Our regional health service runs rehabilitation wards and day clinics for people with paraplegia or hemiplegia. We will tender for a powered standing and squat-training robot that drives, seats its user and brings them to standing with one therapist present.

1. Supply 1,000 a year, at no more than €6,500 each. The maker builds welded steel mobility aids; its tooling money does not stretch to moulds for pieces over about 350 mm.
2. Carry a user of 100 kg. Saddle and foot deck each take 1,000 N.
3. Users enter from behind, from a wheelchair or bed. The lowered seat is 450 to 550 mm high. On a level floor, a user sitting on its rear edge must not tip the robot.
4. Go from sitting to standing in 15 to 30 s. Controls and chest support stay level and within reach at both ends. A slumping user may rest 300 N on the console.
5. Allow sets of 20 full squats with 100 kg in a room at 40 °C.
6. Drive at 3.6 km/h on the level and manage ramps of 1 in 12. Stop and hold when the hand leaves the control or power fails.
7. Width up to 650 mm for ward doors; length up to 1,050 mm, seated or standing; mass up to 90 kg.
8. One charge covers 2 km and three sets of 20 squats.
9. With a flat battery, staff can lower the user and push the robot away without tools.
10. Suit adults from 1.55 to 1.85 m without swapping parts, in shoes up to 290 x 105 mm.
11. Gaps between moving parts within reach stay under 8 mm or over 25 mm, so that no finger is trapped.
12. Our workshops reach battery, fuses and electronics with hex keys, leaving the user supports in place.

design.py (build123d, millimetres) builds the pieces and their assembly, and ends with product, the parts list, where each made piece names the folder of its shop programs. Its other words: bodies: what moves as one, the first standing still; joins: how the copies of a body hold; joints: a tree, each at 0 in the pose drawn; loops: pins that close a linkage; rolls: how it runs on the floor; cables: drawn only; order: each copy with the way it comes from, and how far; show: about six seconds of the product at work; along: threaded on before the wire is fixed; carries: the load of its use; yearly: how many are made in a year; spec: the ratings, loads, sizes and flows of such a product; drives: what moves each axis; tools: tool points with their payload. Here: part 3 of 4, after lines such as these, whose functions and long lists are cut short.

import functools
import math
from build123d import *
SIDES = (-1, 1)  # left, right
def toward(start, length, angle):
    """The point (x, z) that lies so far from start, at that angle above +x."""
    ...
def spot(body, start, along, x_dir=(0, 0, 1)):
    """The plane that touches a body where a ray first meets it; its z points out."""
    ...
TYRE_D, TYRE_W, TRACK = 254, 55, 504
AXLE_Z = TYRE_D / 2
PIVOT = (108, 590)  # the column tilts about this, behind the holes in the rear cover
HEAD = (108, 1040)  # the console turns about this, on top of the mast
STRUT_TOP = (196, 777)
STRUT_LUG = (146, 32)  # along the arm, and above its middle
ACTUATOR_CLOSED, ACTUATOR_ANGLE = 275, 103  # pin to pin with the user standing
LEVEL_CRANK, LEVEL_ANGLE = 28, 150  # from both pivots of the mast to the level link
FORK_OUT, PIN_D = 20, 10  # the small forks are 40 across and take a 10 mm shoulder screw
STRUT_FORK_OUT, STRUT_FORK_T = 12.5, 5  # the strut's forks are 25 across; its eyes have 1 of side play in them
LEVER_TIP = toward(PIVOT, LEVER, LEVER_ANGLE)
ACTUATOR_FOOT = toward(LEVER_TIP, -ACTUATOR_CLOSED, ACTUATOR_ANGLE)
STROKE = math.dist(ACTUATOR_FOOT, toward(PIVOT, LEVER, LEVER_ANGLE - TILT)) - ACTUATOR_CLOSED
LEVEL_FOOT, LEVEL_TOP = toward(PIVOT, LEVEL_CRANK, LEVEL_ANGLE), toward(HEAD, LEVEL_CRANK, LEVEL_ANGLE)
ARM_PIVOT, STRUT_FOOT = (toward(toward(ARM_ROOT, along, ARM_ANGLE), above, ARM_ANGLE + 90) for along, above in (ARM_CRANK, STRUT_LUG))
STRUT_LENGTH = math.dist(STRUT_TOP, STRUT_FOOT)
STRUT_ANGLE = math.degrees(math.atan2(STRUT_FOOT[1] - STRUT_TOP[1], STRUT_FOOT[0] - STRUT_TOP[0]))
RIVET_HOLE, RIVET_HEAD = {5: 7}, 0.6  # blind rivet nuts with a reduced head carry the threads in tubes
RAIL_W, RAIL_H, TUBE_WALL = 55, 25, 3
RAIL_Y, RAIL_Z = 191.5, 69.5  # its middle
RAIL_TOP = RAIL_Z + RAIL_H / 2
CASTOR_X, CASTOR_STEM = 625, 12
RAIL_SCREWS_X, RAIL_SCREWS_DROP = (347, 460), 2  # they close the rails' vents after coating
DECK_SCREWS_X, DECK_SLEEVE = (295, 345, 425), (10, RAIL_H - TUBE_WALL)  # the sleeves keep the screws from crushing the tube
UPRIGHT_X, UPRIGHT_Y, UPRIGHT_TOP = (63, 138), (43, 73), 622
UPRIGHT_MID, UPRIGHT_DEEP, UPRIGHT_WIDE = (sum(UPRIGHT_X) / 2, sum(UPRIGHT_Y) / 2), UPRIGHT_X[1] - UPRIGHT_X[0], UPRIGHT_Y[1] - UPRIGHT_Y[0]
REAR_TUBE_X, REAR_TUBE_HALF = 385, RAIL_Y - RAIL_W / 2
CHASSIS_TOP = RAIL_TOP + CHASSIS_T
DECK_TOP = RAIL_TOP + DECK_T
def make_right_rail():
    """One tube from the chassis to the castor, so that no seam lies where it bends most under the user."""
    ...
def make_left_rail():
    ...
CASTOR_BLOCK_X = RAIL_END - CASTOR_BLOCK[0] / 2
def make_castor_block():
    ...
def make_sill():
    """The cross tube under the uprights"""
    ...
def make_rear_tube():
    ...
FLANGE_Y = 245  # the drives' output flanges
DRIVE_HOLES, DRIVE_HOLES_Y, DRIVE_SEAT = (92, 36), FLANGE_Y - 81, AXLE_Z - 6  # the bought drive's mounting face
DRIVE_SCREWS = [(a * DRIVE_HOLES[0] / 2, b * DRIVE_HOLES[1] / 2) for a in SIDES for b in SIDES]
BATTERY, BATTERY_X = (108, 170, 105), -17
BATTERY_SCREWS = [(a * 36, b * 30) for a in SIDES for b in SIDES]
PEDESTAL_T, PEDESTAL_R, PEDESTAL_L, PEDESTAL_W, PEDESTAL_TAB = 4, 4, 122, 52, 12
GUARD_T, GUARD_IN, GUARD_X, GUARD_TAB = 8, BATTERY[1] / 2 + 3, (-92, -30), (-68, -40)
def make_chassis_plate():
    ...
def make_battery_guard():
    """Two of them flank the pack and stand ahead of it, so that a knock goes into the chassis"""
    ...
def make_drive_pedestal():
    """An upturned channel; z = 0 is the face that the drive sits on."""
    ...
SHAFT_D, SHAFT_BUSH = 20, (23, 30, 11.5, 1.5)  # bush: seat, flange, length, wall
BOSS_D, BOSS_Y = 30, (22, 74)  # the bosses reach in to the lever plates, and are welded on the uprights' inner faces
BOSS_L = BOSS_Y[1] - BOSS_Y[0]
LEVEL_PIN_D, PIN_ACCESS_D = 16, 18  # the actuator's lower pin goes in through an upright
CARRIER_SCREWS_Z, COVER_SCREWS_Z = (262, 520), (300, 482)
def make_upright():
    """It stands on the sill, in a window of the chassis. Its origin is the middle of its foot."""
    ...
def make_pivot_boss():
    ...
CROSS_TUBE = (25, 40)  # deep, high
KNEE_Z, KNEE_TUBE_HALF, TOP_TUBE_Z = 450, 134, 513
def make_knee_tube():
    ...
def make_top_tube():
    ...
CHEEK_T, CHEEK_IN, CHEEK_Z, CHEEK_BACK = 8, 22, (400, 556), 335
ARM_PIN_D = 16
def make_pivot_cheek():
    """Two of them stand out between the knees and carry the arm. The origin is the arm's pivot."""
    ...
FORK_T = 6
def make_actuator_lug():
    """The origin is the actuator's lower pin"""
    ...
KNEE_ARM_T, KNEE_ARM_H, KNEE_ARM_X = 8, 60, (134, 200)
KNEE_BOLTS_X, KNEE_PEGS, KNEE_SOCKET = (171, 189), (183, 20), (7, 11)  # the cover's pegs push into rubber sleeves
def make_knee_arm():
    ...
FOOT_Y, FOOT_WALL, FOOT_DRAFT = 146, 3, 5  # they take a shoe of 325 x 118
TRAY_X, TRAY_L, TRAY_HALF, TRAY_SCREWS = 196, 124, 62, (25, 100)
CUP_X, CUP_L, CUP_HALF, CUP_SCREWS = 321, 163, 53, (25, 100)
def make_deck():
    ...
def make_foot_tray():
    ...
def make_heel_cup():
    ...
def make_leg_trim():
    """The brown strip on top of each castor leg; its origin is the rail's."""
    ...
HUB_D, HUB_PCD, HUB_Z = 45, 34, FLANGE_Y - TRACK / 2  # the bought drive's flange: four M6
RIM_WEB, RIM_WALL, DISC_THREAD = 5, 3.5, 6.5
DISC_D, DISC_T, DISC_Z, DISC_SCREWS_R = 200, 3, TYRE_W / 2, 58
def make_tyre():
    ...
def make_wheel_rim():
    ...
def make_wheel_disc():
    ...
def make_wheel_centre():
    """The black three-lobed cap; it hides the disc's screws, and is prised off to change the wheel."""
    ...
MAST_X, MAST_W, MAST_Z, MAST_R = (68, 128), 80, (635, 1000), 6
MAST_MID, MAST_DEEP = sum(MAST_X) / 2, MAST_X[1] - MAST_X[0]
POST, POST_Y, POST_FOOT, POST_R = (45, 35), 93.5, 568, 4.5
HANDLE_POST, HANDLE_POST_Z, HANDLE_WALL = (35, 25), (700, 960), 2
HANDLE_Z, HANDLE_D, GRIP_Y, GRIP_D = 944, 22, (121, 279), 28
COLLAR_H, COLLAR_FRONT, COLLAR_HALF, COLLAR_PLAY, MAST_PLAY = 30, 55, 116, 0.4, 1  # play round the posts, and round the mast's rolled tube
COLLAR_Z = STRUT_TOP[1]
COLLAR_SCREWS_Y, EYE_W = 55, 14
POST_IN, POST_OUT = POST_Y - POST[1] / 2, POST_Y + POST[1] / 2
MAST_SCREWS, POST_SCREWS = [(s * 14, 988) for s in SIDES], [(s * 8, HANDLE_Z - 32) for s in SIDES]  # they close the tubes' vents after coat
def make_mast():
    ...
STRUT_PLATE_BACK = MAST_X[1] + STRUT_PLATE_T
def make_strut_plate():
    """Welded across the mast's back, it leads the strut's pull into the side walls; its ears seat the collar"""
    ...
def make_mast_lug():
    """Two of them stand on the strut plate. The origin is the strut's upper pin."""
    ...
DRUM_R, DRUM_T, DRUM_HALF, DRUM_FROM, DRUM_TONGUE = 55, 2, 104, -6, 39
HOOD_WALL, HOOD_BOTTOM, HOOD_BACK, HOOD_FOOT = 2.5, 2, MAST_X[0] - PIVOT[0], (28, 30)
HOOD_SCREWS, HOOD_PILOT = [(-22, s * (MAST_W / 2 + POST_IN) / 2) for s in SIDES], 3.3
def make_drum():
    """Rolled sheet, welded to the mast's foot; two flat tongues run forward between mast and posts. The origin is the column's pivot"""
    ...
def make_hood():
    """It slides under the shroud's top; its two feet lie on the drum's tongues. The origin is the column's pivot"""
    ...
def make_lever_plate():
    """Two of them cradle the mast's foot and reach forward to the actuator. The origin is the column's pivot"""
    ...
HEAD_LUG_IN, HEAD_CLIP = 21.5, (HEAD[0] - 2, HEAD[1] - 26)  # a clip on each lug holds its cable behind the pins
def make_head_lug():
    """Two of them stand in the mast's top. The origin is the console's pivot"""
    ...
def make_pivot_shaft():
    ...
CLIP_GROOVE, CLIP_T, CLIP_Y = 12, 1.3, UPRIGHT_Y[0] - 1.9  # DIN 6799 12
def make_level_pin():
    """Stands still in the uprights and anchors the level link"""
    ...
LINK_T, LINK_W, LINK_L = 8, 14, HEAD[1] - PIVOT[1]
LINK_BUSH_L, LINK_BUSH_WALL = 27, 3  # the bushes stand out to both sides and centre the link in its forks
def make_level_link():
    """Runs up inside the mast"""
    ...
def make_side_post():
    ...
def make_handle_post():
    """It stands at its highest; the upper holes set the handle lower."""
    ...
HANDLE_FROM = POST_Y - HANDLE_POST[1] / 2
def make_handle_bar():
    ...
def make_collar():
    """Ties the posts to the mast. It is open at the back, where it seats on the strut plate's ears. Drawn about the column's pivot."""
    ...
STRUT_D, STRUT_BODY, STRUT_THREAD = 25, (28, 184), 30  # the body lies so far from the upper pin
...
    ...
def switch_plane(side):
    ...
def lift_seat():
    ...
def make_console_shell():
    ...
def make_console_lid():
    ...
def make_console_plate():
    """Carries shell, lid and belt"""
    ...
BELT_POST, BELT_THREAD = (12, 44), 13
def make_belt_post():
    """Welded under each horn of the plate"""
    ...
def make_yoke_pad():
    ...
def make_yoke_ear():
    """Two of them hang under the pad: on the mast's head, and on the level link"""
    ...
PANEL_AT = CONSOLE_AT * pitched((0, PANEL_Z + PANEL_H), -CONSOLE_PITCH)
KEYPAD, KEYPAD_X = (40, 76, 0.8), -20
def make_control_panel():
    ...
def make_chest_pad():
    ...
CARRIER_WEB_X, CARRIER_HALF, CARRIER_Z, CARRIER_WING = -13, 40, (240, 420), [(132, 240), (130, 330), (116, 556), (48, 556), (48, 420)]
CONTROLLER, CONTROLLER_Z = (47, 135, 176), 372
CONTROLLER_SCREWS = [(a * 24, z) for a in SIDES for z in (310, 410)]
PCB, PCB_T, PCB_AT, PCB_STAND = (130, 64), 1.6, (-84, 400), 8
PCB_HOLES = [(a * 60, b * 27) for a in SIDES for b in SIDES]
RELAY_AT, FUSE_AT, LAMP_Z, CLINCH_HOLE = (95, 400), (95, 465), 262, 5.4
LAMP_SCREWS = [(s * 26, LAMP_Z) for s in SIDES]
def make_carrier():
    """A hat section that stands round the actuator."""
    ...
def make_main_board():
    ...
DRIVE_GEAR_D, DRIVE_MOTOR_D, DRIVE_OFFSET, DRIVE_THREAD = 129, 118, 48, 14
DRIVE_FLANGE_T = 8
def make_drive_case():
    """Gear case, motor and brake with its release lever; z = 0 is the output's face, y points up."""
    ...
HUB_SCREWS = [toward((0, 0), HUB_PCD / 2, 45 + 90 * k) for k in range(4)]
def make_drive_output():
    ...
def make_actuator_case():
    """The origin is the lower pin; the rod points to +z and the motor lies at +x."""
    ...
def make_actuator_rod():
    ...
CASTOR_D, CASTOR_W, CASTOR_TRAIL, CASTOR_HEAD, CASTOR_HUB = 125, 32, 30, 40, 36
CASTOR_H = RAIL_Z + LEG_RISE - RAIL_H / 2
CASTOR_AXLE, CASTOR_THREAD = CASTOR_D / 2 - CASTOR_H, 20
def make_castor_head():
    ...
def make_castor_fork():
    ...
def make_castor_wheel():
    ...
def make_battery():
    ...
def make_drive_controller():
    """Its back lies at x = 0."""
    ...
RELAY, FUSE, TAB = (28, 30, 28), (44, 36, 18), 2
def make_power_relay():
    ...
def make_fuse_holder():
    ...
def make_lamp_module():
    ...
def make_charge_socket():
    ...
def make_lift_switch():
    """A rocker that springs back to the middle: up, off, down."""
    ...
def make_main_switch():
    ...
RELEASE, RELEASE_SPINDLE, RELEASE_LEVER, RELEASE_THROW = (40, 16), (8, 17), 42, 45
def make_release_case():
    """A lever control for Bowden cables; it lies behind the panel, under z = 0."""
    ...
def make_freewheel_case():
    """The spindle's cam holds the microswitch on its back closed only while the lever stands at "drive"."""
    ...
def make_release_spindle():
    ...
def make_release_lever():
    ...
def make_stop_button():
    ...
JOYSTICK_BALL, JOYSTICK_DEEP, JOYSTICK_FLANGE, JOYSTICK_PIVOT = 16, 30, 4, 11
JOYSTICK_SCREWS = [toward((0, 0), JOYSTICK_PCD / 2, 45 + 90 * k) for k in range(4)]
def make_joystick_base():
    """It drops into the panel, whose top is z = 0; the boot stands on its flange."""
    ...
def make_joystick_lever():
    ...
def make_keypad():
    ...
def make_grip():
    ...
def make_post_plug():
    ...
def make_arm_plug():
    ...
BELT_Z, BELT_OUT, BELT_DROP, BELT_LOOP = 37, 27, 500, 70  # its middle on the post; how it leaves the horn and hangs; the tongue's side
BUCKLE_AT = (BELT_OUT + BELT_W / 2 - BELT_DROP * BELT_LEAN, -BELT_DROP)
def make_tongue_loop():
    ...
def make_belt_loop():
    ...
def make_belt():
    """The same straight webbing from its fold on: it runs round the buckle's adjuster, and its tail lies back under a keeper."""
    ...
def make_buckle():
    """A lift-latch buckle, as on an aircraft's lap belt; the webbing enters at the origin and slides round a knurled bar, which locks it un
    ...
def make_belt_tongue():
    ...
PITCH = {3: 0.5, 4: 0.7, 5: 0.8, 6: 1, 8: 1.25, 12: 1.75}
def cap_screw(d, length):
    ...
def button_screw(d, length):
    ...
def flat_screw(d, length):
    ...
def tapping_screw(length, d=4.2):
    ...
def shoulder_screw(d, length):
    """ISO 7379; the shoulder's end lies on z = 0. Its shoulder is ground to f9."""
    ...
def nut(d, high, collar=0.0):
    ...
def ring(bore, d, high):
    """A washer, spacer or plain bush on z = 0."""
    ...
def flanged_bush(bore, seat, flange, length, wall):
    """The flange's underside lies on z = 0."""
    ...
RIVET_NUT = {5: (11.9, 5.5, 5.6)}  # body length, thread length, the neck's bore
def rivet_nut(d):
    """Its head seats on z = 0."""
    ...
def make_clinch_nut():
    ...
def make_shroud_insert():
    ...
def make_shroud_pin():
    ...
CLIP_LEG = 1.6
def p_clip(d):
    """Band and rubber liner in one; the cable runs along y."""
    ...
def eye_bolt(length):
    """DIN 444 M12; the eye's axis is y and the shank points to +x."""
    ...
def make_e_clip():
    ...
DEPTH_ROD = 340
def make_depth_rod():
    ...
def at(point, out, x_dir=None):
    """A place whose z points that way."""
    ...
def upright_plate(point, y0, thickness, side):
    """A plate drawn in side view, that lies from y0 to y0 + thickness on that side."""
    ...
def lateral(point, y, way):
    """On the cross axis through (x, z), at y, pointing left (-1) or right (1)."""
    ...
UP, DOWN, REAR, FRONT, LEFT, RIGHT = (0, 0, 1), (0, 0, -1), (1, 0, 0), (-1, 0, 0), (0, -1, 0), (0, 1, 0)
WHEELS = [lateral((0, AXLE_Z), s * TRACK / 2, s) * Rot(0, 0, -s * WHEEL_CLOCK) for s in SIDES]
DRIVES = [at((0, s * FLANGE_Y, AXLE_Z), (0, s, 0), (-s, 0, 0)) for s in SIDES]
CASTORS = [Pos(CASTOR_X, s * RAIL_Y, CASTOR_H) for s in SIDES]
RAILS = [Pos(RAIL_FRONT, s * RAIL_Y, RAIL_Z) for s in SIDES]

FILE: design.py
KNEES = [Location((KNEE_AT[0], s * KNEE_Y, KNEE_AT[1]), (0, -KNEE_TILT, 0)) for s in SIDES]
KNEE_FACES = [knee * at((0, 0, 0), REAR, RIGHT) for knee in KNEES]
ACTUATOR = pitched(ACTUATOR_FOOT, ACTUATOR_ANGLE - 90)
STRUT = pitched(STRUT_TOP, STRUT_ANGLE)
BELTS = [CONSOLE_AT * Pos(BELT_PIN[0], s * BELT_PIN[1], BELT_Z) for s in SIDES]
HATCH_SEAT = Location(hatch_plane().offset(0.15))  # a formed wall may come out so much thicker
RELEASES = [Location(freewheel_plane().offset(-COVER_WALL - 0.15)), CONSOLE_AT * Location(lowering_plane().offset(-CONSOLE_WALL))]
RELEASE_WALLS = (COVER_WALL + 0.3, CONSOLE_WALL)
LIFT_SWITCH, MAIN_SWITCH = CONSOLE_AT * Location(lift_seat()), PANEL_AT * Pos(*MAIN_SWITCH_AT, 0)
POSTS = [Location((PIVOT[0], s * POST_Y, 0), (0, 0, 90 - 90 * s)) for s in SIDES]
COLUMN = Pos(PIVOT[0], 0, PIVOT[1])
JOYSTICK = PANEL_AT * Pos(JOYSTICK_X, 0, 0)
MAIN_BOARD = at((CARRIER_FACE - PCB_STAND + CARRIER_T, *PCB_AT), FRONT, UP)
CROSS_X, FORK_IN, WASHER_T = UPRIGHT_X[1] + CROSS_TUBE[0] / 2, FORK_OUT - FORK_T, 1.6
PINS, STRUT_PINS = [ACTUATOR_FOOT, LEVER_TIP, LEVEL_TOP], [STRUT_TOP, STRUT_FOOT]
HEAD_OUT, CHEEK_OUT = HEAD_LUG_IN + FORK_T, CHEEK_IN + CHEEK_T
NYLOCKS = [lateral(p, out + WASHER_T, 1) for pins, out in ((PINS, FORK_OUT), (STRUT_PINS, STRUT_FORK_OUT), ([HEAD], HEAD_OUT)) for p in pins]
COVER_SPACER = 32.5
ARM_ENDS = [ARM * at((ARM_X[1], 0, 0), REAR, UP), ARM * at((ARM_X[0], 0, 0), FRONT, UP), CRANK * Pos(0, 0, CRANK_Z[1])]
ROD_Z, ROD_FROM = -ROD_DROP, ROD_TABS[0] - 12
MAST_CABLES = {-1: 6, 1: 5}  # the joystick's cable on the left; on the right four cores for the stop button and the main switch
CLIPS = {s: at((CARRIER_FACE, s * UPRIGHT_MID[1], CARRIER_SCREWS_Z[1]), FRONT, (0, s, 0)) for s in SIDES}
HEAD_CLIPS = {s: at((HEAD_CLIP[0], s * HEAD_OUT, HEAD_CLIP[1]), (0, s, 0), FRONT) for s in SIDES}
UNIT_SEATS = [(CARRIER_FACE, *RELAY_AT), (CARRIER_FACE, *FUSE_AT), *[(CARRIER_WEB_X, *p) for p in LAMP_SCREWS]]
COVER_SEATS = [(s * UPRIGHT_MID[1], z) for s in SIDES for z in COVER_SCREWS_Z]

if __name__ == "__main__":
    one = functools.cache(lambda make: make())
    assembly = Compound(children=[
        Pos(0, 0, RAIL_TOP) * make_chassis_plate(),  # Chassis plate-1
        RAILS[0] * make_left_rail(),  # Left rail-1
        RAILS[1] * make_right_rail(),  # Right rail-1
        Location((UPRIGHT_MID[0], 0, RAIL_Z), (0, 0, -90)) * make_sill(),  # Sill-1
        Location((REAR_TUBE_X, 0, RAIL_Z), (0, 0, 90)) * make_rear_tube(),  # Rear tube-1
        *[Pos(CASTOR_BLOCK_X, s * RAIL_Y, CASTOR_H + TUBE_WALL) * one(make_castor_block) for s in SIDES],  # Castor block
        *[lateral((x, RAIL_Z - RAIL_SCREWS_DROP), s * (RAIL_Y + RAIL_W / 2), s) * button_screw(5, 6) for s in SIDES for x in RAIL_SCREWS_X],  # Rail screw
        *[Pos(0, s * DRIVE_HOLES_Y, DRIVE_SEAT) * one(make_drive_pedestal) for s in SIDES],  # Drive pedestal
        *[upright_plate(ACTUATOR_FOOT, FORK_IN, FORK_T, s) * one(make_actuator_lug) for s in SIDES],  # Actuator lug
        *[upright_plate((0, CHASSIS_TOP), GUARD_IN, GUARD_T, s) * one(make_battery_guard) for s in SIDES],  # Battery guard
        *[Pos(UPRIGHT_MID[0], s * UPRIGHT_MID[1], RAIL_TOP) * one(make_upright) for s in SIDES],  # Upright
        *[lateral(PIVOT, s * sum(BOSS_Y) / 2, s) * one(make_pivot_boss) for s in SIDES],  # Pivot boss
        Pos(CROSS_X, 0, KNEE_Z) * make_knee_tube(),  # Knee tube-1
        Pos(CROSS_X, 0, TOP_TUBE_Z) * make_top_tube(),  # Top tube-1
        *[upright_plate(ARM_PIVOT, CHEEK_IN, CHEEK_T, s) * one(make_pivot_cheek) for s in SIDES],  # Pivot cheek
        *[upright_plate((KNEE_ARM_X[0], KNEE_Z), KNEE_TUBE_HALF, KNEE_ARM_T, s) * one(make_knee_arm) for s in SIDES],  # Knee arm
        *[lateral(PIVOT, (s * sum(BOSS_Y) + way * BOSS_L) / 2, way) * flanged_bush(SHAFT_D, *SHAFT_BUSH) for s in SIDES for way in SIDES],  # Shaft bush
        *[at((x, s * UPRIGHT_MID[1], z), out) * rivet_nut(5) for x, out, heights in zip(UPRIGHT_X, (FRONT, REAR), (CARRIER_SCREWS_Z, COVER_SCREWS_Z)) for s in SIDES for z in heights],  # Upright nut
        Pos(0, 0, RAIL_TOP) * make_deck(),  # Deck-1
        *[Pos(x, s * RAIL_Y, RAIL_Z - RAIL_H / 2) * ring(5.3, *DECK_SLEEVE) for s in SIDES for x in DECK_SCREWS_X],  # Deck sleeve
        *[at((x, s * RAIL_Y, RAIL_Z - RAIL_H / 2), DOWN) * button_screw(5, 30) for s in SIDES for x in DECK_SCREWS_X],  # Deck screw
        *[Pos(TRAY_X, s * FOOT_Y, DECK_TOP) * one(make_foot_tray) for s in SIDES],  # Foot tray
        *[Pos(CUP_X, s * FOOT_Y, DECK_TOP) * one(make_heel_cup) for s in SIDES],  # Heel cup
        *[Pos(x0 + x, s * FOOT_Y, DECK_TOP + FOOT_WALL) * button_screw(5, 8) for s in SIDES for x0, xs in ((TRAY_X, TRAY_SCREWS), (CUP_X, CUP_SCREWS)) for x in xs],  # Foot screw
        *[place * one(make_leg_trim) for place in RAILS],  # Leg trim
        *[place * one(make_castor_head) for place in CASTORS],  # Castor head
        *[place * one(make_castor_fork) for place in CASTORS],  # Castor fork
        *[place * lateral((CASTOR_TRAIL, CASTOR_AXLE), 0, 1) * one(make_castor_wheel) for place in CASTORS],  # Castor wheel
        *[place * one(make_drive_case) for place in DRIVES],  # Drive case
        *[place * Pos(0, 0, HUB_Z) * one(make_drive_output) for place in WHEELS],  # Drive output
        *[at((x, s * DRIVE_HOLES_Y + y, DRIVE_SEAT - PEDESTAL_T), DOWN) * cap_screw(6, 16) for s in SIDES for x, y in DRIVE_SCREWS],  # Drive screw
        *[place * one(make_wheel_rim) for place in WHEELS],  # Rim
        *[place * one(make_tyre) for place in WHEELS],  # Tyre
        *[place * Pos(x, y, HUB_Z + RIM_WEB) * cap_screw(6, 12) for place in WHEELS for x, y in HUB_SCREWS],  # Wheel screw
        *[place * Pos(0, 0, DISC_Z) * one(make_wheel_disc) for place in WHEELS],  # Wheel disc
        *[place * Pos(*toward((0, 0), DISC_SCREWS_R, 120 * k), DISC_Z + DISC_T) * flat_screw(4, 12) for place in WHEELS for k in range(3)],  # Disc screw
        *[place * Pos(0, 0, DISC_Z + DISC_T) * one(make_wheel_centre) for place in WHEELS],  # Wheel centre
        Pos(MAST_MID, 0, MAST_Z[0]) * make_mast(),  # Mast-1
        *[upright_plate(PIVOT, FORK_IN, FORK_T, s) * one(make_lever_plate) for s in SIDES],  # Lever plate
        *[upright_plate(HEAD, HEAD_LUG_IN, FORK_T, s) * one(make_head_lug) for s in SIDES],  # Head lug
        at((MAST_X[1], 0, COLLAR_Z), REAR, RIGHT) * make_strut_plate(),  # Strut plate-1
        *[upright_plate(STRUT_TOP, STRUT_FORK_OUT - STRUT_FORK_T, STRUT_FORK_T, s) * one(make_mast_lug) for s in SIDES],  # Mast lug
        *[at((MAST_X[0], y, z), FRONT) * button_screw(4, 6) for y, z in MAST_SCREWS],  # Mast screw
        COLUMN * make_drum(),  # Drum-1

        COLUMN * make_hood(),  # Hood-1
        *[COLUMN * Pos(x, y, DRUM_R + HOOD_WALL) * tapping_screw(9.5) for x, y in HOOD_SCREWS],  # Hood screw
        Pos(PIVOT[0], 0, COLLAR_Z) * make_collar(),  # Collar-1
        *[at((STRUT_PLATE_BACK, s * COLLAR_SCREWS_Y, COLLAR_Z), REAR) * cap_screw(8, 20) for s in SIDES],  # Collar screw
        *[place * Pos(0, 0, POST_FOOT) * one(make_side_post) for place in POSTS],  # Side post
        *[place * Pos(0, 0, HANDLE_POST_Z[0]) * one(make_handle_post) for place in POSTS],  # Handle post
        *[place * lateral(p, HANDLE_POST[1] / 2, 1) * button_screw(4, 6) for place in POSTS for p in POST_SCREWS],  # Post screw
        *[lateral((PIVOT[0], HANDLE_Z), s * HANDLE_FROM, s) * one(make_handle_bar) for s in SIDES],  # Handle bar
        *[lateral((PIVOT[0], HANDLE_Z), s * GRIP_Y[0], s) * one(make_grip) for s in SIDES],  # Grip
        *[Pos(PIVOT[0], s * POST_Y, HANDLE_POST_Z[1]) * one(make_post_plug) for s in SIDES],  # Post plug
        *[lateral((PIVOT[0], COLLAR_Z), s * COLLAR_HALF, s) * button_screw(8, 55) for s in SIDES],  # Post bolt
        lateral(PIVOT, 0, 1) * make_pivot_shaft(),  # Pivot shaft-1
        *[lateral(PIVOT, s * POST_OUT, s) * ring(8.4, 24, 2) for s in SIDES],  # Shaft washer
        *[lateral(PIVOT, s * (POST_OUT + 2), s) * button_screw(8, 16) for s in SIDES],  # Shaft screw
        lateral(LEVEL_FOOT, 0, 1) * make_level_pin(),  # Level pin-1
        *[lateral(LEVEL_FOOT, s * CLIP_Y, s) * Rot(0, 0, s * (180 - LEVEL_ANGLE)) * one(make_e_clip) for s in SIDES],  # Pin clip
        upright_plate(LEVEL_FOOT, -LINK_T / 2, LINK_T, 1) * make_level_link(),  # Level link-1
        lateral(LEVEL_FOOT, -LINK_BUSH_L / 2, 1) * ring(LEVEL_PIN_D, LEVEL_PIN_D + 2 * LINK_BUSH_WALL, LINK_BUSH_L),  # Link foot bush-1
        lateral(LEVEL_TOP, -LINK_BUSH_L / 2, 1) * ring(PIN_D, PIN_D + 2 * LINK_BUSH_WALL, LINK_BUSH_L),  # Link top bush-1
        ACTUATOR * make_actuator_case(),  # Actuator case-1
        ACTUATOR * make_actuator_rod(),  # Actuator rod-1
        *[lateral(p, FORK_OUT, -1) * shoulder_screw(PIN_D, 2 * FORK_OUT) for p in PINS],  # Pin
        *[lateral(p, STRUT_FORK_OUT, -1) * shoulder_screw(PIN_D, 2 * STRUT_FORK_OUT) for p in STRUT_PINS],  # Strut pin
        lateral(HEAD, HEAD_OUT, -1) * shoulder_screw(PIN_D, 2 * HEAD_OUT),  # Head pin-1
        *[place * Pos(0, 0, -WASHER_T) * ring(8.4, 16, WASHER_T) for place in NYLOCKS],  # Pin washer
        *[place * nut(8, 6.8, 2.4) for place in NYLOCKS],  # Pin nut
        STRUT * at((sum(STRUT_BODY) / 2, 0, 0), REAR) * make_strut_body(),  # Strut body-1
        STRUT * eye_bolt(EYE_BOLTS[0]),  # Upper eye bolt-1
        STRUT * Location((STRUT_LENGTH, 0, 0), (0, 180, 0)) * eye_bolt(EYE_BOLTS[1]),  # Lower eye bolt-1
        *[STRUT * at((x, 0, 0), along) * nut(12, 6) for x, along in zip(STRUT_BODY, (FRONT, REAR))],  # Strut nut
        *[lateral(p, -EYE_W / 2, 1) * ring(PIN_D, PIN_D + 2, EYE_W) for p in STRUT_PINS],  # Eye bush
        ARM * make_arm_tube(),  # Arm tube-1
        CRANK * make_arm_crank(),  # Arm crank-1
        lateral(ARM_PIVOT, 0, 1) * make_arm_boss(),  # Arm boss-1
        *[lateral(ARM_PIVOT, s * ARM_BOSS_L / 2, s) * flanged_bush(ARM_PIN_D, *ARM_BUSH) for s in SIDES],  # Arm bush
        lateral(ARM_PIVOT, CHEEK_OUT, -1) * shoulder_screw(ARM_PIN_D, 2 * CHEEK_OUT),  # Arm pin-1
        lateral(ARM_PIVOT, CHEEK_OUT, 1) * ring(13, 24, 2.5),  # Arm washer-1
        lateral(ARM_PIVOT, CHEEK_OUT + 2.5, 1) * nut(12, 10.8, 3.6),  # Arm nut-1
        *[ARM * upright_plate(STRUT_LUG, STRUT_FORK_OUT - STRUT_FORK_T, STRUT_FORK_T, s) * one(make_strut_lug) for s in SIDES],  # Strut lug
        *[place * one(make_arm_plug) for place in ARM_ENDS],  # Arm plug
        *[ARM * at((x, 0, ROD_Z - drop), REAR, RIGHT) * one(make_rod_tab) for x, drop in zip(ROD_TABS, (0, 0.2))],  # Rod tab
        ARM * at((ROD_FROM, 0, ROD_Z), FRONT) * make_depth_rod(),  # Depth rod-1
        *[ARM * at((x + TAB_T * (way > 0), 0, ROD_Z), (way, 0, 0), RIGHT) * nut(8, 6.8) for x in ROD_TABS for way in SIDES],  # Rod nut
        *[ARM * upright_plate((0, 0), CRADLE_IN, LUG_T, s) * one(make_cradle_cheek) for s in SIDES],  # Cradle cheek
        SADDLE * Pos(0, 0, -PAN_T) * make_saddle_pan(),  # Saddle pan-1
        *[ARM * lateral((x, 0), -ARM_W / 2, 1) * ring(8.4, *CRADLE_SLEEVE) for x in CRADLE_BOLTS],  # Cradle sleeve
        *[ARM * lateral((x, 0), -CRADLE_IN - LUG_T, -1) * cap_screw(8, 55) for x in CRADLE_BOLTS],  # Cradle bolt
        *[ARM * lateral((x, 0), CRADLE_IN + LUG_T, 1) * nut(8, 6.8, 2.4) for x in CRADLE_BOLTS],  # Cradle nut
        SADDLE * make_saddle_board(),  # Saddle board-1
        *[SADDLE * Pos(x, y, BOARD_T) * flat_screw(6, 25) for x, y in PAN_SCREWS],  # Saddle screw
        *[SADDLE * at((x, y, -PAN_T), DOWN) * nut(6, 5.2, 1.8) for x, y in PAN_SCREWS],  # Saddle nut
        SADDLE * Pos(0, 0, BOARD_T) * make_saddle_cushion(),  # Saddle cushion-1
        *[upright_plate(KNEE_AT, KNEE_TUBE_HALF + KNEE_ARM_T, KNEE_ARM_T, s) * one(make_knee_tongue) for s in SIDES],  # Knee tongue
        *[lateral((x, KNEE_Z), s * (KNEE_TUBE_HALF + 2 * KNEE_ARM_T), s) * button_screw(8, 16) for s in SIDES for x in KNEE_BOLTS_X],  # Knee bolt
        *[face * Pos(0, 0, -KNEE_PLATE_T) * one(make_knee_plate) for face in KNEE_FACES],  # Knee plate
        *[knee * one(make_knee_shell) for knee in KNEES],  # Knee shell
        *[face * Pos(0, 0, KNEE_WALL) * one(make_knee_backing) for face in KNEE_FACES],  # Knee backing
        *[face * at((x, y, -KNEE_PLATE_T), DOWN) * button_screw(5, 12) for face in KNEE_FACES for x, y in KNEE_SCREWS],  # Knee screw
        *[knee * one(make_knee_liner) for knee in KNEES],  # Knee liner
        *[knee * wing(s) * Pos(0, 0, -s * (PATCH_T / 2 + 0.05)) * one(make_knee_patch) for knee in KNEES for s in SIDES],  # Knee patch
        *[knee * one(make_knee_strap) for knee in KNEES],  # Knee strap
        *[lateral((KNEE_COVER_AT[0], KNEE_Z), s * KNEE_COVER_AT[1], s) * one(make_knee_cover) for s in SIDES],  # Knee cover
        *[lateral((KNEE_PEGS[0], KNEE_Z + k * KNEE_PEGS[1]), s * KNEE_TUBE_HALF, s) * ring(KNEE_SOCKET[0], KNEE_SOCKET[1] + 0.3, KNEE_ARM_T) for s in SIDES for k in SIDES],  # Peg sleeve
        Pos(BATTERY_X, 0, CHASSIS_TOP) * make_battery(),  # Battery-1
        *[at((BATTERY_X + x, y, RAIL_TOP), DOWN) * cap_screw(6, 20) for x, y in BATTERY_SCREWS],  # Battery screw
        Pos(0, 0, 0) * make_carrier(),  # Carrier-1
        *[at((CARRIER_FACE - leg, s * UPRIGHT_MID[1], z), FRONT) * button_screw(5, 16) for s in SIDES for z, leg in zip(CARRIER_SCREWS_Z, (0, CLIP_LEG))],  # Carrier screw
        *[place[-1] * p_clip(MAST_CABLES[-1]) for place in (CLIPS, HEAD_CLIPS)],  # Console cable clip
        *[place[1] * p_clip(MAST_CABLES[1]) for place in (CLIPS, HEAD_CLIPS)],  # Stop cable clip
        *[HEAD_CLIPS[s] * Pos(0, 0, CLIP_LEG) * button_screw(5, 8) for s in SIDES],  # Clip screw
        Pos(CARRIER_WEB_X, 0, CONTROLLER_Z) * make_drive_controller(),  # Drive controller-1
        *[at((CARRIER_WEB_X + CARRIER_T, y, z), REAR) * button_screw(4, 8) for y, z in CONTROLLER_SCREWS],  # Controller screw
        MAIN_BOARD * make_main_board(),  # Main board-1
        *[MAIN_BOARD * Pos(x, y, -PCB_STAND) * ring(3, 4.2, PCB_STAND) for x, y in PCB_HOLES],  # Standoff
        *[MAIN_BOARD * Pos(x, y, PCB_T) * button_screw(3, 6) for x, y in PCB_HOLES],  # Board screw
        at((CARRIER_FACE, *RELAY_AT), FRONT, LEFT) * make_power_relay(),  # Power relay-1
        at((CARRIER_FACE, *FUSE_AT), FRONT, LEFT) * make_fuse_holder(),  # Fuse holder-1
        at((CARRIER_WEB_X, 0, LAMP_Z), FRONT, LEFT) * make_lamp_module(),  # Lamp module-1
        *[at((x - TAB, y, z), FRONT) * button_screw(4, 8) for x, y, z in UNIT_SEATS],  # Unit screw
        *[at((x + CARRIER_T, y, z), REAR) * one(make_clinch_nut) for x, y, z in UNIT_SEATS],  # Clinch nut
        Pos(0, 0, 0) * make_front_shroud(),  # Front shroud-1
        Pos(0, 0, 0) * make_lamp_lens(),  # Lamp lens-1
        *[block_place(s, z) * one(make_shroud_block) for s in SIDES for z in BLOCKS_Z],  # Shroud block
        *[at((CARRIER_FACE, y, z), REAR) * one(make_shroud_insert) for y, z in block_points(BLOCK_SCREW)],  # Shroud insert
        *[at((CARRIER_FACE - SHROUD_PIN[1] / 2, y, z), REAR) * one(make_shroud_pin) for y, z in block_points(BLOCK_PIN)],  # Shroud pin
        *[at((CARRIER_BACK, y, z), REAR) * ring(*SPACER_TUBE, GUIDE_L) for y, z in block_points(BLOCK_SCREW)],  # Guide tube
        *[at((CARRIER_BACK + GUIDE_L, y, z), REAR) * cap_screw(5, 120) for y, z in block_points(BLOCK_SCREW)],  # Shroud screw
        HATCH_SEAT * make_charge_socket(),  # Charge socket-1
        HATCH_SEAT * make_hatch(),  # Hatch-1
        Pos(0, 0, 0) * make_rear_cover(),  # Rear cover-1
        *[upright_plate((0, 0), SKIRT_HALF + GLUE, FENDER_END_T, s) * one(make_fender_end) for s in SIDES],  # Fender end
        RELEASES[0] * make_freewheel_case(),  # Freewheel case-1
        RELEASES[0] * one(make_release_spindle),  # Freewheel spindle-1
        RELEASES[0] * one(make_release_lever),  # Freewheel lever-1
        RELEASES[1] * make_release_case(),  # Lowering case-1
        RELEASES[1] * one(make_release_spindle),  # Lowering spindle-1
        RELEASES[1] * one(make_release_lever),  # Lowering lever-1
        *[seat * Pos(s * RELEASE_SCREWS, 0, wall) * button_screw(4, 10) for seat, wall in zip(RELEASES, RELEASE_WALLS) for s in SIDES],  # Release screw
        *[at((UPRIGHT_X[1] + RIVET_HEAD, y, z), REAR) * ring(*SPACER_TUBE, COVER_SPACER) for y, z in COVER_SEATS],  # Cover spacer
        *[at((spot(case_body(0), (250, y, z), FRONT).origin.X + 0.2, y, z), REAR) * button_screw(5, 50) for y, z in COVER_SEATS],  # Cover screw
        *[CONSOLE_AT * upright_plate((0, 0), FORK_IN, FORK_T, s) * one(make_yoke_ear) for s in SIDES],  # Yoke ear
        CONSOLE_AT * Pos(0, 0, PAD_Z) * make_yoke_pad(),  # Yoke pad-1
        *[lateral(HEAD, s * FORK_OUT, s) * flanged_bush(PIN_D, PIN_D + 2, 18, 7, 1) for s in SIDES],  # Yoke bush
        CONSOLE_AT * make_console_shell(),  # Console shell-1
        CONSOLE_AT * Pos(0, 0, PLATE_Z) * make_console_plate(),  # Console plate-1
        *[CONSOLE_AT * Pos(x, y, CONSOLE_RIM) * flat_screw(6, 14) for x, y in PAD_SCREWS],  # Plate screw
        *[CONSOLE_AT * at((x, y, PLATE_Z - CONSOLE_WALL), DOWN) * button_screw(4, 8) for x, y in TOWERS],  # Shell screw
        CONSOLE_AT * Pos(0, 0, CONSOLE_RIM) * make_console_lid(),  # Console lid-1
        *[CONSOLE_AT * Pos(x, y, PANEL_Z) * button_screw(4, 8) for x, y in LID_SCREWS],  # Lid screw
        PANEL_AT * make_control_panel(),  # Control panel-1
        JOYSTICK * make_joystick_base(),  # Joystick base-1
        JOYSTICK * Pos(0, 0, JOYSTICK_PIVOT) * make_joystick_lever(),  # Joystick lever-1
        *[JOYSTICK * at((x, y, -PANEL_WALL), DOWN) * button_screw(3, 6) for x, y in JOYSTICK_SCREWS],  # Joystick screw
        PANEL_AT * Pos(KEYPAD_X, 0, 0) * make_keypad(),  # Keypad-1
        MAIN_SWITCH * make_main_switch(),  # Main switch-1
        LIFT_SWITCH * make_lift_switch(),  # Lift switch-1
        CONSOLE_AT * Location(switch_plane(1)) * make_stop_button(),  # Stop button-1
        CONSOLE_AT * make_chest_pad(),  # Chest pad-1
        *[CONSOLE_AT * Pos(BELT_PIN[0], s * BELT_PIN[1], PLATE_Z) * one(make_belt_post) for s in SIDES],  # Belt post
        *[CONSOLE_AT * at((BELT_PIN[0], s * BELT_PIN[1], PLATE_Z - BELT_POST[1]), DOWN) * ring(8.4, 16, WASHER_T) for s in SIDES],  # Belt washer
        *[CONSOLE_AT * at((BELT_PIN[0], s * BELT_PIN[1], PLATE_Z - BELT_POST[1] - WASHER_T), DOWN) * button_screw(8, 12) for s in SIDES],  # Belt screw
        BELTS[1] * make_tongue_loop(),  # Tongue loop-1
        BELTS[0] * make_belt_loop(),  # Belt loop-1
        BELTS[0] * make_belt(),  # Belt-1
        BELTS[0] * Pos(BUCKLE_AT[0], -1.5 * BELT_T, BUCKLE_AT[1]) * make_buckle(),  # Buckle-1
        BELTS[1] * Pos(BELT_LOOP, 0, 0) * make_belt_tongue(),  # Belt tongue-1
    ])


# ================================================================ the product
def made(name, material, finish, **more):
    return {name: {"folder": name.lower().replace(" ", "_"), "material": material, "finish": finish, **more}}


def bought(name, what, finish=None, material=None, grams=None, **more):
    given = {"finish": finish, "material": material, "grams": grams}
    return {name: {"bought": what, **{k: v for k, v in given.items() if v}, **more}}


def thread(d, start, along, depth, male=False):
    return {"male": male, "d": d, "pitch": PITCH[d], "from": list(start), "to": list(Vector(start) + Vector(along) * depth)}


def copies(name, *numbers):
    """copies("Pin", 3) is Pin-1 to Pin-3; copies("Pin", 2, 4) is Pin-2 to Pin-4."""
    return [f"{name}-{k}" for k in range(numbers[0] if len(numbers) > 1 else 1, numbers[-1] + 1)]


def put(names, way=None, travel=60, **more):
    step = {"put": [names] if isinstance(names, str) else names, **more}
    return {**step, "from": list(way), "travel": travel} if way else step


def group(name, *steps):
    return {"group": name, "steps": list(steps)}


def each_side(name, travel=60, count=1, inward=False):
    """The left copies come from the left, the right ones from the right."""
    return [put(copies(name, 1 + k * count, (k + 1) * count), (0, -s if inward else s, 0), travel) for k, s in enumerate(SIDES)]


def way(place, direction):
    return list((place * Pos(*direction)).position - place.position)


def point(place, *local):
    return list((place * Pos(*local)).position)


def middle(p, y=0):
    return [p[0], y, p[1]]


def hinge(name, on, moves, where, axis=RIGHT, **more):
    return {"name": name, "type": "hinge", "on": on, "moves": moves, "at": where, "axis": list(axis), **more}


def pinned(pin, nut_number):
    """A shoulder screw goes in from the left; its washer and nut follow from the right."""
    return [put(pin, LEFT, 75), put(f"Pin washer-{nut_number}", RIGHT, 16), put(f"Pin nut-{nut_number}", RIGHT, 16)]


def lever_control(name, k, clear):
    """The case goes behind its wall from inside, where clear is its way out; screws and lever follow from outside."""
    out = way(RELEASES[k], UP)
    return [put([f"{name} case-1", f"{name} spindle-1"], path=[[-18 * v for v in out], clear]), put(copies("Release screw", 2 * k + 1, 2 * k + 2), out, 20), put(f"{name} lever-1", out, 20)]


STEEL, BLACK, WHITE, DARK = "structural steel S355", "black paint", "white plastic", "blackened steel"
DRIVE = "wheelchair drive 24 V 250 W: brushless gear motor 23:1 with Hall sensors, 1.5 N m spring brake, release lever with return spring and cable stops"
ACTUATOR_UNIT = f"electric linear actuator 24 V, 6000 N push and pull, self-locking, 5 mm/s, stroke {STROKE:.0f}, with end switches, a thermal switch in its motor, Hall pulses and a braked release for emergency lowering by Bowden cable"
CASTOR = "swivel castor 125 x 32, stem M12 x 20, 100 kg"
STICK = "Hall joystick 5 V, two axes, spring centred, with boot and bus electronics"
LAP_BUCKLE, TONGUE = "adjustable lap belt, 40 mm polyester webbing 1050 long, with sewn eye and lift-latch buckle", "buckle tongue on a sewn loop of 40 mm webbing"
FREEWHEEL, LOWERING = "lever control with a detent at each end, two Bowden cables and a microswitch 30 V 3 A that opens as the lever leaves its rest", "lever control with return spring and one Bowden cable"
ARM_WAY, ARM_UP, SADDLE_UP, CONSOLE_UP = way(ARM, REAR), way(ARM, UP), way(SADDLE, UP), way(CONSOLE_AT, UP)
KNEE_WAY, HATCH_OUT = way(KNEES[0], REAR), list(hatch_plane().z_dir)
ARM_DOWN, ARM_BACK, SADDLE_DOWN, CONSOLE_DOWN, KNEE_FRONT = ([-v for v in w] for w in (ARM_UP, ARM_WAY, SADDLE_UP, CONSOLE_UP, KNEE_WAY))
BELT_SWING = 20

pieces = {}
for name in ("Chassis plate", "Left rail", "Right rail", "Sill", "Rear tube", "Castor block", "Drive pedestal", "Actuator lug", "Battery guard", "Upright", "Pivot boss", "Knee tube", "Top tube", "Pivot cheek", "Knee arm", "Mast", "Lever plate",
             "Head lug", "Strut plate", "Mast lug", "Drum", "Handle post", "Handle bar", "Arm tube", "Arm crank", "Arm boss", "Strut lug", "Rod tab", "Cradle cheek", "Saddle pan", "Knee tongue", "Knee plate", "Yoke ear", "Yoke pad", "Strut body"):
    pieces |= made(name, STEEL, BLACK)
for name in ("Level link", "Knee backing", "Console plate", "Belt post"):
    pieces |= made(name, STEEL, "zinc steel")
for name in ("Front shroud", "Rear cover", "Fender end", "Shroud block", "Knee cover", "Console shell", "Console lid", "Foot tray", "Heel cup", "Wheel disc", "Knee shell"):
    pieces |= made(name, "ABS", WHITE)
for entry in (
    made("Deck", STEEL, "#3c3d40 paint"), made("Carrier", "galvanised steel DX51D", "zinc steel"), made("Pivot shaft", "alloy steel 42CrMo4", "chrome"), made("Level pin", "alloy steel 42CrMo4", "chrome"),
    made("Collar", "aluminium 6061-T6", "black anodised"), made("Side post", "aluminium 6063-T6", "black anodised"), made("Rim", "aluminium A380", BLACK),
    made("Tyre", "rubber NR", "black rubber"), made("Wheel centre", "TPU", "#1c1c24 plastic"), made("Control panel", "ABS", "black plastic"), made("Leg trim", "ABS", "#6b4028 plastic"),
    made("Lamp lens", "PC", "#c4c4cc plastic"), made("Hatch", "TPE", "#eeeef2 plastic"), made("Saddle board", "plywood", "#74391f paint"), made("Saddle cushion", "foam", "#8f8f94 plastic"),
    made("Knee liner", "foam", "#a4a4a8 plastic"), made("Chest pad", "foam", "#4a4a4e plastic"), made("Knee patch", "fabric", "black fabric"), made("Main board", "FR4", "green"),
    made("Hood", "ABS", "black plastic"),
    bought("Drive case", DRIVE, "aluminium", "aluminium", 3375, threads=[thread(6, (x, DRIVE_SEAT - AXLE_Z, y - FLANGE_Y + DRIVE_HOLES_Y), RIGHT, DRIVE_THREAD + 2) for x, y in DRIVE_SCREWS]),
    bought("Drive output", DRIVE, "steel", "steel", 175, threads=[thread(6, (x, y, 0), DOWN, DRIVE_FLANGE_T) for x, y in HUB_SCREWS]),
    bought("Actuator case", ACTUATOR_UNIT, "aluminium", "aluminium and zinc", 1400), bought("Actuator rod", ACTUATOR_UNIT, "chrome", "stainless steel", 520),
    bought("Castor head", CASTOR, BLACK, "steel", 90, threads=[thread(CASTOR_STEM, (0, 0, 0), UP, CASTOR_THREAD, True)]), bought("Castor fork", CASTOR, BLACK, "steel", 300), bought("Castor wheel", CASTOR, "#8a92a6 plastic", "polyurethane", 360),
    bought("Battery", "lithium-ion battery pack 24 V 15 Ah with protection board and thermistor", "black plastic", "ABS", 3400, threads=[thread(6, (x, y, 0), UP, 12) for x, y in BATTERY_SCREWS]),
    bought("Drive controller", "wheelchair controller 24 V, two brushless channels of 17 A, two brake outputs", "aluminium", "aluminium", 900, threads=[thread(4, (0, y, z - CONTROLLER_Z), FRONT, 9) for y, z in CONTROLLER_SCREWS]),
    bought("Power relay", "power relay 24 V coil, 70 A contact", "black plastic", "PBT", 45), bought("Fuse holder", "four-way blade fuse holder with fuses of 40 A, 10 A, 5 A and 2 A", "black plastic", "PA6", 60),
    bought("Lamp module", "LED module 24 V 0.7 W", WHITE, "PC", 8), bought("Charge socket", "panel charge socket 16 mm, 3 poles, 29.4 V 3 A", "black plastic", "PA6", 12),
    bought("Lift switch", "snap-in rocker switch, momentary on-off-on, 24 V 3 A, for a cut-out of 30 x 22", "black plastic", "PA6", 16), bought("Stop button", "emergency stop button 16 mm, 30 mm head, 1 NC", "red plastic", "PA6", 18),
    bought("Main switch", "snap-in rocker switch, on-off, 30 V 6 A, for a cut-out of 19 x 13", "black plastic", "PA6", 6),
    *[bought(f"{name} case", what, "black plastic", "PA6", 30, threads=[thread(4, (s * RELEASE_SCREWS, 0, 0), DOWN, 9) for s in SIDES]) for name, what in (("Freewheel", FREEWHEEL), ("Lowering", LOWERING))],
    bought("Freewheel spindle", FREEWHEEL, "zinc steel", "steel", 15), bought("Lowering spindle", LOWERING, "zinc steel", "steel", 15),
    bought("Freewheel lever", "push-on lever 42 for a square spindle", "black plastic", "PA6", 11), bought("Lowering lever", "push-on lever 42 for a square spindle, red", "red plastic", "PA6", 11),
    bought("Joystick base", STICK, "black rubber", "PA6", 70, threads=[thread(3, (x, y, 0), UP, JOYSTICK_FLANGE) for x, y in JOYSTICK_SCREWS]), bought("Joystick lever", STICK, "black plastic", "PA6", 22),
    bought("Keypad", "self-adhesive membrane keypad, 6 keys", "dark grey plastic", "PET", 5), bought("Grip", "handle grip for 22 mm tube, 158 long", "black rubber", "rubber", 55),
    bought("Post plug", "ribbed tube plug 35 x 25", "black plastic", "HDPE", 4), bought("Arm plug", "ribbed tube plug 35 x 30", "black plastic", "HDPE", 5),
    bought("Belt loop", LAP_BUCKLE, "black fabric", "fabric", 4), bought("Belt", LAP_BUCKLE, "black fabric", "fabric", 44), bought("Buckle", LAP_BUCKLE, "chrome", "aluminium", 130),
    bought("Belt tongue", TONGUE, "chrome", "steel", 28), bought("Tongue loop", TONGUE, "black fabric", "fabric", 5),
    bought("Shaft bush", "flanged composite bush 20 x 23 x 11.5, flange 30", "bronze", "bronze", 11), bought("Arm bush", "flanged composite bush 16 x 18 x 12, flange 24", "bronze", "bronze", 6),
    bought("Yoke bush", "flanged composite bush 10 x 12 x 7, flange 18", "bronze", "bronze", 3), bought("Eye bush", "composite bush 10 x 12 x 14", "bronze", "bronze", 4),
    bought("Link foot bush", "sintered bronze bush 16 x 22, faced to 27 long", "bronze", "bronze", 32), bought("Link top bush", "sintered bronze bush 10 x 16, faced to 27 long", "bronze", "bronze", 22),
    bought("Peg sleeve", "rubber sleeve 7 x 11 x 8", "black rubber", "rubber", 1),
    bought("Deck sleeve", "spacer sleeve 5.3 x 10 x 22", "zinc steel", "steel", 8), bought("Cover spacer", "ABS spacer tube 5.3 x 10, cut to 32.5", WHITE, "ABS", 2), bought("Guide tube", f"ABS spacer tube 5.3 x 10, cut to {GUIDE_L}", WHITE, "ABS", 7),
    bought("Cradle sleeve", "spacer sleeve 8.4 x 12 x 27", "zinc steel", "steel", 12),
    bought("Pin", "shoulder screw 10 x 40, M8, ISO 7379, 12.9", DARK, "alloy steel 12.9", 39, threads=[thread(8, (0, 0, 0), DOWN, 13, True)]),
    bought("Strut pin", "shoulder screw 10 x 25, M8, ISO 7379, 12.9", DARK, "alloy steel 12.9", 30, threads=[thread(8, (0, 0, 0), DOWN, 13, True)]),
    bought("Head pin", "shoulder screw 10 x 55, M8, ISO 7379, 12.9", DARK, "alloy steel 12.9", 48, threads=[thread(8, (0, 0, 0), DOWN, 13, True)]),
    bought("Arm pin", "shoulder screw 16 x 60, M12, ISO 7379, 12.9", DARK, "alloy steel 12.9", 144, threads=[thread(12, (0, 0, 0), DOWN, 18, True)]),
    bought("Upper eye bolt", "eye bolt DIN 444 LB M12 x 50, 8.8", DARK, "steel", 70, threads=[thread(12, (EYE_BOLTS[0], 0, 0), FRONT, 34, True)]),
    bought("Lower eye bolt", "eye bolt DIN 444 LB M12 x 90, 8.8", DARK, "steel", 105, threads=[thread(12, (EYE_BOLTS[1], 0, 0), FRONT, 45, True)]),
    bought("Upright nut", "blind rivet nut M5, reduced head, sheet 0.5-3, steel", "zinc steel", "zinc steel", 1.6, threads=[thread(5, (0, 0, -RIVET_NUT[5][0]), UP, RIVET_NUT[5][1])]),
    *[bought(name, f"rubber-lined cable clamp for {MAST_CABLES[s]} mm, fixing hole 5.3", "zinc steel", "zinc steel", 5) for name, s in zip(("Console cable clip", "Stop cable clip"), SIDES)],
    bought("Knee strap", "hook-and-loop strap 50 x 520", "black fabric", "fabric", 14), bought("Shaft washer", "large washer ISO 7093 M8", "zinc steel", "steel", 6), bought("Depth rod", f"ROD M8x{DEPTH_ROD}", DARK),
):
    pieces |= entry

for what, names in {
    "ISO4762 M6x16": ("Drive screw",), "ISO4762 M8x20": ("Collar screw",), "ISO4762 M6x20": ("Battery screw",), "ISO4762 M6x12": ("Wheel screw",), "ISO4762 M8x55": ("Cradle bolt",),
    "ISO7380 M3x6": ("Board screw", "Joystick screw"), "ISO7380 M4x6": ("Mast screw", "Post screw"), "ISO7380 M4x10": ("Release screw",), "ISO7380 M5x6": ("Rail screw",), "ISO7380 M4x8": ("Unit screw", "Controller screw", "Shell screw", "Lid screw"), "ISO7380 M5x8": ("Foot screw", "Clip screw"), "ISO7380 M5x16": ("Carrier screw",),
    "ISO7380 M5x12": ("Knee screw",), "ISO7380 M5x50": ("Cover screw",), "ISO7380 M5x30": ("Deck screw",), "ISO7380 M8x12": ("Belt screw",), "ISO7380 M8x16": ("Shaft screw", "Knee bolt"), "ISO7380 M8x55": ("Post bolt",),
    "ISO10642 M4x12": ("Disc screw",), "ISO10642 M6x14": ("Plate screw",), "ISO10642 M6x25": ("Saddle screw",), "ISO4762 M5x120": ("Shroud screw",), "TAPPING 4.2x9.5": ("Hood screw",),
    "ISO7040 M6": ("Saddle nut",), "ISO7040 M8": ("Pin nut", "Cradle nut"), "ISO7040 M12": ("Arm nut",), "ISO4032 M8": ("Rod nut",), "ISO4035 M12": ("Strut nut",),
    "ISO7089 M8": ("Pin washer", "Belt washer"), "ISO7089 M12": ("Arm washer",), "DIN6799 12": ("Pin clip",), "STANDOFF M3x8": ("Standoff",), "CLINCH M4": ("Clinch nut",), "INSERT M5x10": ("Shroud insert",), "ISO2338 6x20": ("Shroud pin",),
}.items():
    for name in names:
        pieces |= bought(name, what, DARK if name in ("Collar screw", "Mast screw", "Post screw", "Hood screw", "Cradle bolt", "Cradle nut", "Post bolt", "Joystick screw", "Rod nut", "Strut nut", "Pin nut", "Pin washer") else None)

# Steel is MAG welded; plastics are joined with solvent cement, foam and trim with contact adhesive. Screws and stems in metal that have no locking nut go in with threadlocker;
# screws that pass through or into a plastic piece have a dry nylon patch instead, as liquid threadlocker cracks ABS.
joins = [["Sill-1", "Chassis plate-1", "weld"], ["Strut plate-1", "Mast-1", "weld"], ["Drum-1", "Mast-1", "weld"], ["Arm crank-1", "Arm tube-1", "weld"], ["Arm boss-1", "Arm crank-1", "weld"], ["Rod tab-1", "Arm tube-1", "weld"],
         ["Arm plug-1", "Arm tube-1", "press"], ["Arm plug-2", "Arm tube-1", "press"], ["Arm plug-3", "Arm crank-1", "press"],
         ["Link foot bush-1", "Level link-1", "press"], ["Link top bush-1", "Level link-1", "press"], ["Eye bush-1", "Upper eye bolt-1", "press"], ["Eye bush-2", "Lower eye bolt-1", "press"],
         ["Saddle cushion-1", "Saddle board-1", "glue"], ["Lamp lens-1", "Front shroud-1", "glue"], ["Hatch-1", "Front shroud-1", "snap"],
         ["Charge socket-1", "Front shroud-1", "snap"], ["Stop button-1", "Console shell-1", "snap"],
         ["Control panel-1", "Console lid-1", "glue"], ["Keypad-1", "Control panel-1", "glue"], ["Chest pad-1", "Console shell-1", "glue"], ["Lift switch-1", "Console shell-1", "snap"],
         ["Main switch-1", "Control panel-1", "snap"], ["Freewheel lever-1", "Freewheel spindle-1", "press"], ["Lowering lever-1", "Lowering spindle-1", "press"],
         ["Belt loop-1", "Belt post-1", "press"], ["Tongue loop-1", "Belt post-2", "press"]]  # sewn eyes round the posts, which a washer keeps on
for k, rail in enumerate(("Left rail-1", "Right rail-1"), 1):
    joins += [[rail, other, "weld"] for other in ("Chassis plate-1", "Sill-1", "Rear tube-1", f"Castor block-{k}")]
    joins += [[f"{a}-{k}", b if b[-1].isdigit() else f"{b}-{k}", how] for how, pairs in {
        "weld": [("Belt post", "Console plate-1"), ("Drive pedestal", "Chassis plate-1"), ("Actuator lug", "Chassis plate-1"), ("Battery guard", "Chassis plate-1"), ("Mast lug", "Strut plate-1"),
                 ("Upright", "Chassis plate-1"), ("Pivot boss", "Upright"), ("Upright", "Knee tube-1"), ("Upright", "Top tube-1"), ("Pivot cheek", "Knee tube-1"), ("Pivot cheek", "Top tube-1"), ("Knee arm", "Knee tube-1"),
                 ("Lever plate", "Mast-1"), ("Head lug", "Mast-1"), ("Handle bar", "Handle post"), ("Strut lug", "Arm tube-1"), ("Cradle cheek", "Saddle pan-1"), ("Cradle cheek", "Rod tab-2"), ("Knee tongue", "Knee plate"), ("Yoke ear", "Yoke pad-1")],
        "press": [("Tyre", "Rim"), ("Grip", "Handle bar"), ("Post plug", "Handle post"), ("Arm bush", "Arm boss-1"), ("Yoke bush", "Yoke ear")],
        "glue": [("Leg trim", rail), ("Knee liner", "Knee shell"), ("Fender end", "Rear cover-1")],
        "snap": [("Wheel centre", "Wheel disc")],
    }.items() for a, b in pairs]
    joins += [[f"Knee strap-{k}", f"Knee patch-{3 * k - 2}", "sew"]]  # sewn to the outer patch; its other end closes on the inner one by hook and loop
for k in range(1, 5):
    joins += [[f"Shaft bush-{k}", f"Pivot boss-{(k + 1) // 2}", "press"], [f"Knee patch-{k}", f"Knee shell-{(k + 1) // 2}", "glue"], [f"Shroud block-{k}", "Front shroud-1", "glue"], [f"Standoff-{k}", "Carrier-1", "press"],
              [f"Clinch nut-{k}", "Carrier-1", "press"], [f"Cover spacer-{k}", "Rear cover-1", "glue"], [f"Guide tube-{k}", "Rear cover-1", "glue"],
              [f"Shroud insert-{k}", f"Shroud block-{k}", "press"], [f"Shroud pin-{k}", f"Shroud block-{k}", "glue"],
              [f"Peg sleeve-{k}", f"Knee arm-{(k + 1) // 2}", "press"], [f"Knee cover-{(k + 1) // 2}", f"Peg sleeve-{k}", "press"],
              *[[f"Upright nut-{n}", f"Upright-{(k + 1) // 2}", "crimp"] for n in (k, k + 4)]]

bodies = {
    "frame": ["Chassis plate-1"],
    "column": ["Mast-1", "Strut plate-1", "Drum-1", "Hood-1", "Collar-1", "Pivot shaft-1", "Head pin-1", "Pin-2", "Strut pin-1", "Console cable clip-2", "Stop cable clip-2", *[f"Pin {n}-{k}" for n in ("washer", "nut") for k in (2, 4, 6)],
               *[c for n in ("Lever plate", "Head lug", "Mast lug", "Mast screw", "Hood screw", "Clip screw", "Collar screw", "Side post", "Handle post", "Handle bar", "Grip", "Post plug", "Post bolt", "Shaft washer", "Shaft screw") for c in copies(n, 2)],
               *copies("Post screw", 4)],
    "console": ["Yoke pad-1", "Console shell-1", "Console plate-1", "Console lid-1", "Control panel-1", "Joystick base-1", "Keypad-1", "Main switch-1", "Lift switch-1", "Stop button-1", "Lowering case-1", *copies("Release screw", 3, 4), "Chest pad-1", "Belt loop-1", "Tongue loop-1", "Belt tongue-1", "Pin-3", "Pin washer-3", "Pin nut-3",
                *[c for n in ("Yoke ear", "Yoke bush", "Belt post", "Belt washer", "Belt screw") for c in copies(n, 2)], *[c for n in ("Plate screw", "Shell screw", "Joystick screw") for c in copies(n, 4)], *copies("Lid screw", 6)],
    "level link": ["Level link-1", "Link foot bush-1", "Link top bush-1"],
    "strut": ["Strut body-1", "Upper eye bolt-1", "Lower eye bolt-1", *copies("Eye bush", 2), *copies("Strut nut", 2)],
    "arm": ["Arm tube-1", "Arm crank-1", "Arm boss-1", *copies("Arm plug", 3), "Depth rod-1", "Saddle pan-1", "Saddle board-1", "Saddle cushion-1", "Strut pin-2", "Pin washer-5", "Pin nut-5",
            *[c for n in ("Arm bush", "Strut lug", "Rod tab", "Cradle cheek", "Cradle sleeve", "Cradle bolt", "Cradle nut") for c in copies(n, 2)], *[c for n in ("Rod nut", "Saddle screw", "Saddle nut") for c in copies(n, 4)]],
    "actuator": ["Actuator case-1"],
    "actuator rod": ["Actuator rod-1"],
    "joystick": ["Joystick lever-1"],
    "belt": ["Belt-1", "Buckle-1"],
    "freewheel": ["Freewheel spindle-1", "Freewheel lever-1"],
    "lowering": ["Lowering spindle-1", "Lowering lever-1"],
}
joints = [
    hinge("actuator swing", "frame", "actuator", middle(ACTUATOR_FOOT)),
    {"name": "lift", "type": "slide", "on": "actuator", "moves": "actuator rod", "at": middle(ACTUATOR_FOOT), "axis": way(ACTUATOR, UP), "range": [0, round(STROKE)], "after": {"belt": BELT_SWING}},
    hinge("column tilt", "frame", "column", middle(PIVOT)),
    hinge("console level", "column", "console", middle(HEAD)),
    hinge("link swing", "frame", "level link", middle(LEVEL_FOOT)),
    hinge("strut swing", "column", "strut", middle(STRUT_TOP)),
    hinge("saddle arm", "frame", "arm", middle(ARM_PIVOT)),
    {"name": "joystick", "type": "ball", "on": "console", "moves": "joystick", "at": point(JOYSTICK, 0, 0, JOYSTICK_PIVOT), "axis": list(UP),
     "range": [-18, 18], "holds_by": "hand"},
    hinge("belt", "console", "belt", point(BELTS[0], BELT_OUT + BELT_W / 2, -BELT_T / 2, 0), way(CONSOLE_AT, FRONT), range=[0, BELT_SWING], flexes="Belt-1"),
    hinge("freewheel", "frame", "freewheel", point(RELEASES[0], 0, 0, 0), way(RELEASES[0], UP), range=[0, RELEASE_THROW], holds_by=["Freewheel spindle-1", "Freewheel case-1"]),
    hinge("lowering", "console", "lowering", point(RELEASES[1], 0, 0, 0), way(RELEASES[1], UP), range=[0, RELEASE_THROW], holds_by="hand"),
]
wheel_steps, knee_steps = [], []
for k, (side, s) in enumerate(zip(("left", "right"), SIDES), 1):
    out = (0, s, 0)
    bodies[f"{side} wheel"] = [f"{n}-{k}" for n in ("Drive output", "Rim", "Tyre", "Wheel disc", "Wheel centre")] + copies("Wheel screw", 4 * k - 3, 4 * k) + copies("Disc screw", 3 * k - 2, 3 * k)
    bodies[f"{side} castor"], bodies[f"{side} castor wheel"] = [f"Castor fork-{k}"], [f"Castor wheel-{k}"]
    joints += [hinge(f"{side} wheel", "frame", f"{side} wheel", middle((0, AXLE_Z), s * TRACK / 2)),
               hinge(f"{side} swivel", "frame", f"{side} castor", point(CASTORS[k - 1], 0, 0, 0), UP),
               hinge(f"{side} castor wheel", f"{side} castor", f"{side} castor wheel", point(CASTORS[k - 1], CASTOR_TRAIL, 0, CASTOR_AXLE))]
    wheel_steps += [put([f"Castor head-{k}", f"Castor fork-{k}", f"Castor wheel-{k}"], DOWN, 40),
                    put([f"Drive case-{k}", f"Drive output-{k}"], out, 160), put(copies("Drive screw", 4 * k - 3, 4 * k), DOWN, 70),
                    group(f"{side} tyre", put(f"Rim-{k}"), put(f"Tyre-{k}", out)), put(f"@{side} tyre", out), put(copies("Wheel screw", 4 * k - 3, 4 * k), out),
                    put(f"Wheel disc-{k}", out), put(copies("Disc screw", 3 * k - 2, 3 * k), out), put(f"Wheel centre-{k}", out)]
    knee_steps += [group(f"{side} knee bracket", put(f"Knee plate-{k}"), put(f"Knee tongue-{k}", KNEE_FRONT)),
                   group(f"{side} knee support", put(f"@{side} knee bracket"), put(f"Knee shell-{k}", KNEE_WAY), put(f"Knee backing-{k}", KNEE_WAY, 130), put(copies("Knee screw", 4 * k - 3, 4 * k), KNEE_FRONT, 20),
                         put(f"Knee liner-{k}", KNEE_WAY, 130), put(f"Knee patch-{2 * k - 1}", LEFT), put(f"Knee patch-{2 * k}", RIGHT), put(f"Knee strap-{k}", in_place="wound")),
                   put(f"@{side} knee support", out, 150), put(copies("Knee bolt", 2 * k - 1, 2 * k), out),
                   put(copies("Peg sleeve", 2 * k - 1, 2 * k), out, 30), put(f"Knee cover-{k}", out)]

order = [
    group("frame weldment", put("Chassis plate-1"), put("Sill-1", DOWN), put("Left rail-1", LEFT), put("Right rail-1", RIGHT), put("Rear tube-1", UP), put(copies("Castor block", 2), REAR),
          put(copies("Drive pedestal", 2), UP), put(copies("Actuator lug", 2), UP), put(copies("Battery guard", 2), UP), put(copies("Upright", 2), UP), *each_side("Pivot boss", 70), put(["Knee tube-1", "Top tube-1"], REAR), put(copies("Pivot cheek", 2), REAR), *each_side("Knee arm")),
    put("@frame weldment"),
    put("Shaft bush-1", LEFT, 20), put("Shaft bush-2", RIGHT, 20), put("Shaft bush-3", LEFT, 20), put("Shaft bush-4", RIGHT, 20), put(copies("Upright nut", 4), FRONT, 20), put(copies("Upright nut", 5, 8), REAR, 20),
    put("Deck-1", UP, 120), put(copies("Deck sleeve", 6), DOWN), put(copies("Deck screw", 6), DOWN), put(copies("Leg trim", 2), UP), *each_side("Rail screw", 20, 2),
    put(["Actuator case-1", "Actuator rod-1"], way(ACTUATOR, UP), 450), put("Pin-1", LEFT, 130), put("Pin washer-1", RIGHT, 70), put("Pin nut-1", RIGHT, 70),
    *wheel_steps,
    group("mast weldment", put("Mast-1"), put(copies("Lever plate", 2), DOWN), put(copies("Head lug", 2), UP), put("Strut plate-1", REAR), put(copies("Mast lug", 2), REAR), put("Drum-1", REAR, 100)),
    group("link", put("Level link-1"), put(["Link foot bush-1", "Link top bush-1"], LEFT, 30)),
    group("yoke weldment", put("Yoke pad-1"), put(copies("Yoke ear", 2), CONSOLE_DOWN)),
    group("yoke", put("@yoke weldment"), *each_side("Yoke bush")),
    # The link hangs from the yoke, so that its lower eye stands ready for the level pin once the shaft is in.
    group("mast", put("@mast weldment"), put(copies("Mast screw", 2), FRONT, 20), put("@yoke", UP), *pinned("Head pin-1", 6), put("@link", DOWN, 520), *pinned("Pin-3", 3),
          put("Console cable clip-2", LEFT, 20), put("Stop cable clip-2", RIGHT, 20), *each_side("Clip screw", 20)),
    put("@mast", UP, 200), put("Pivot shaft-1", LEFT, 240), *pinned("Pin-2", 2),
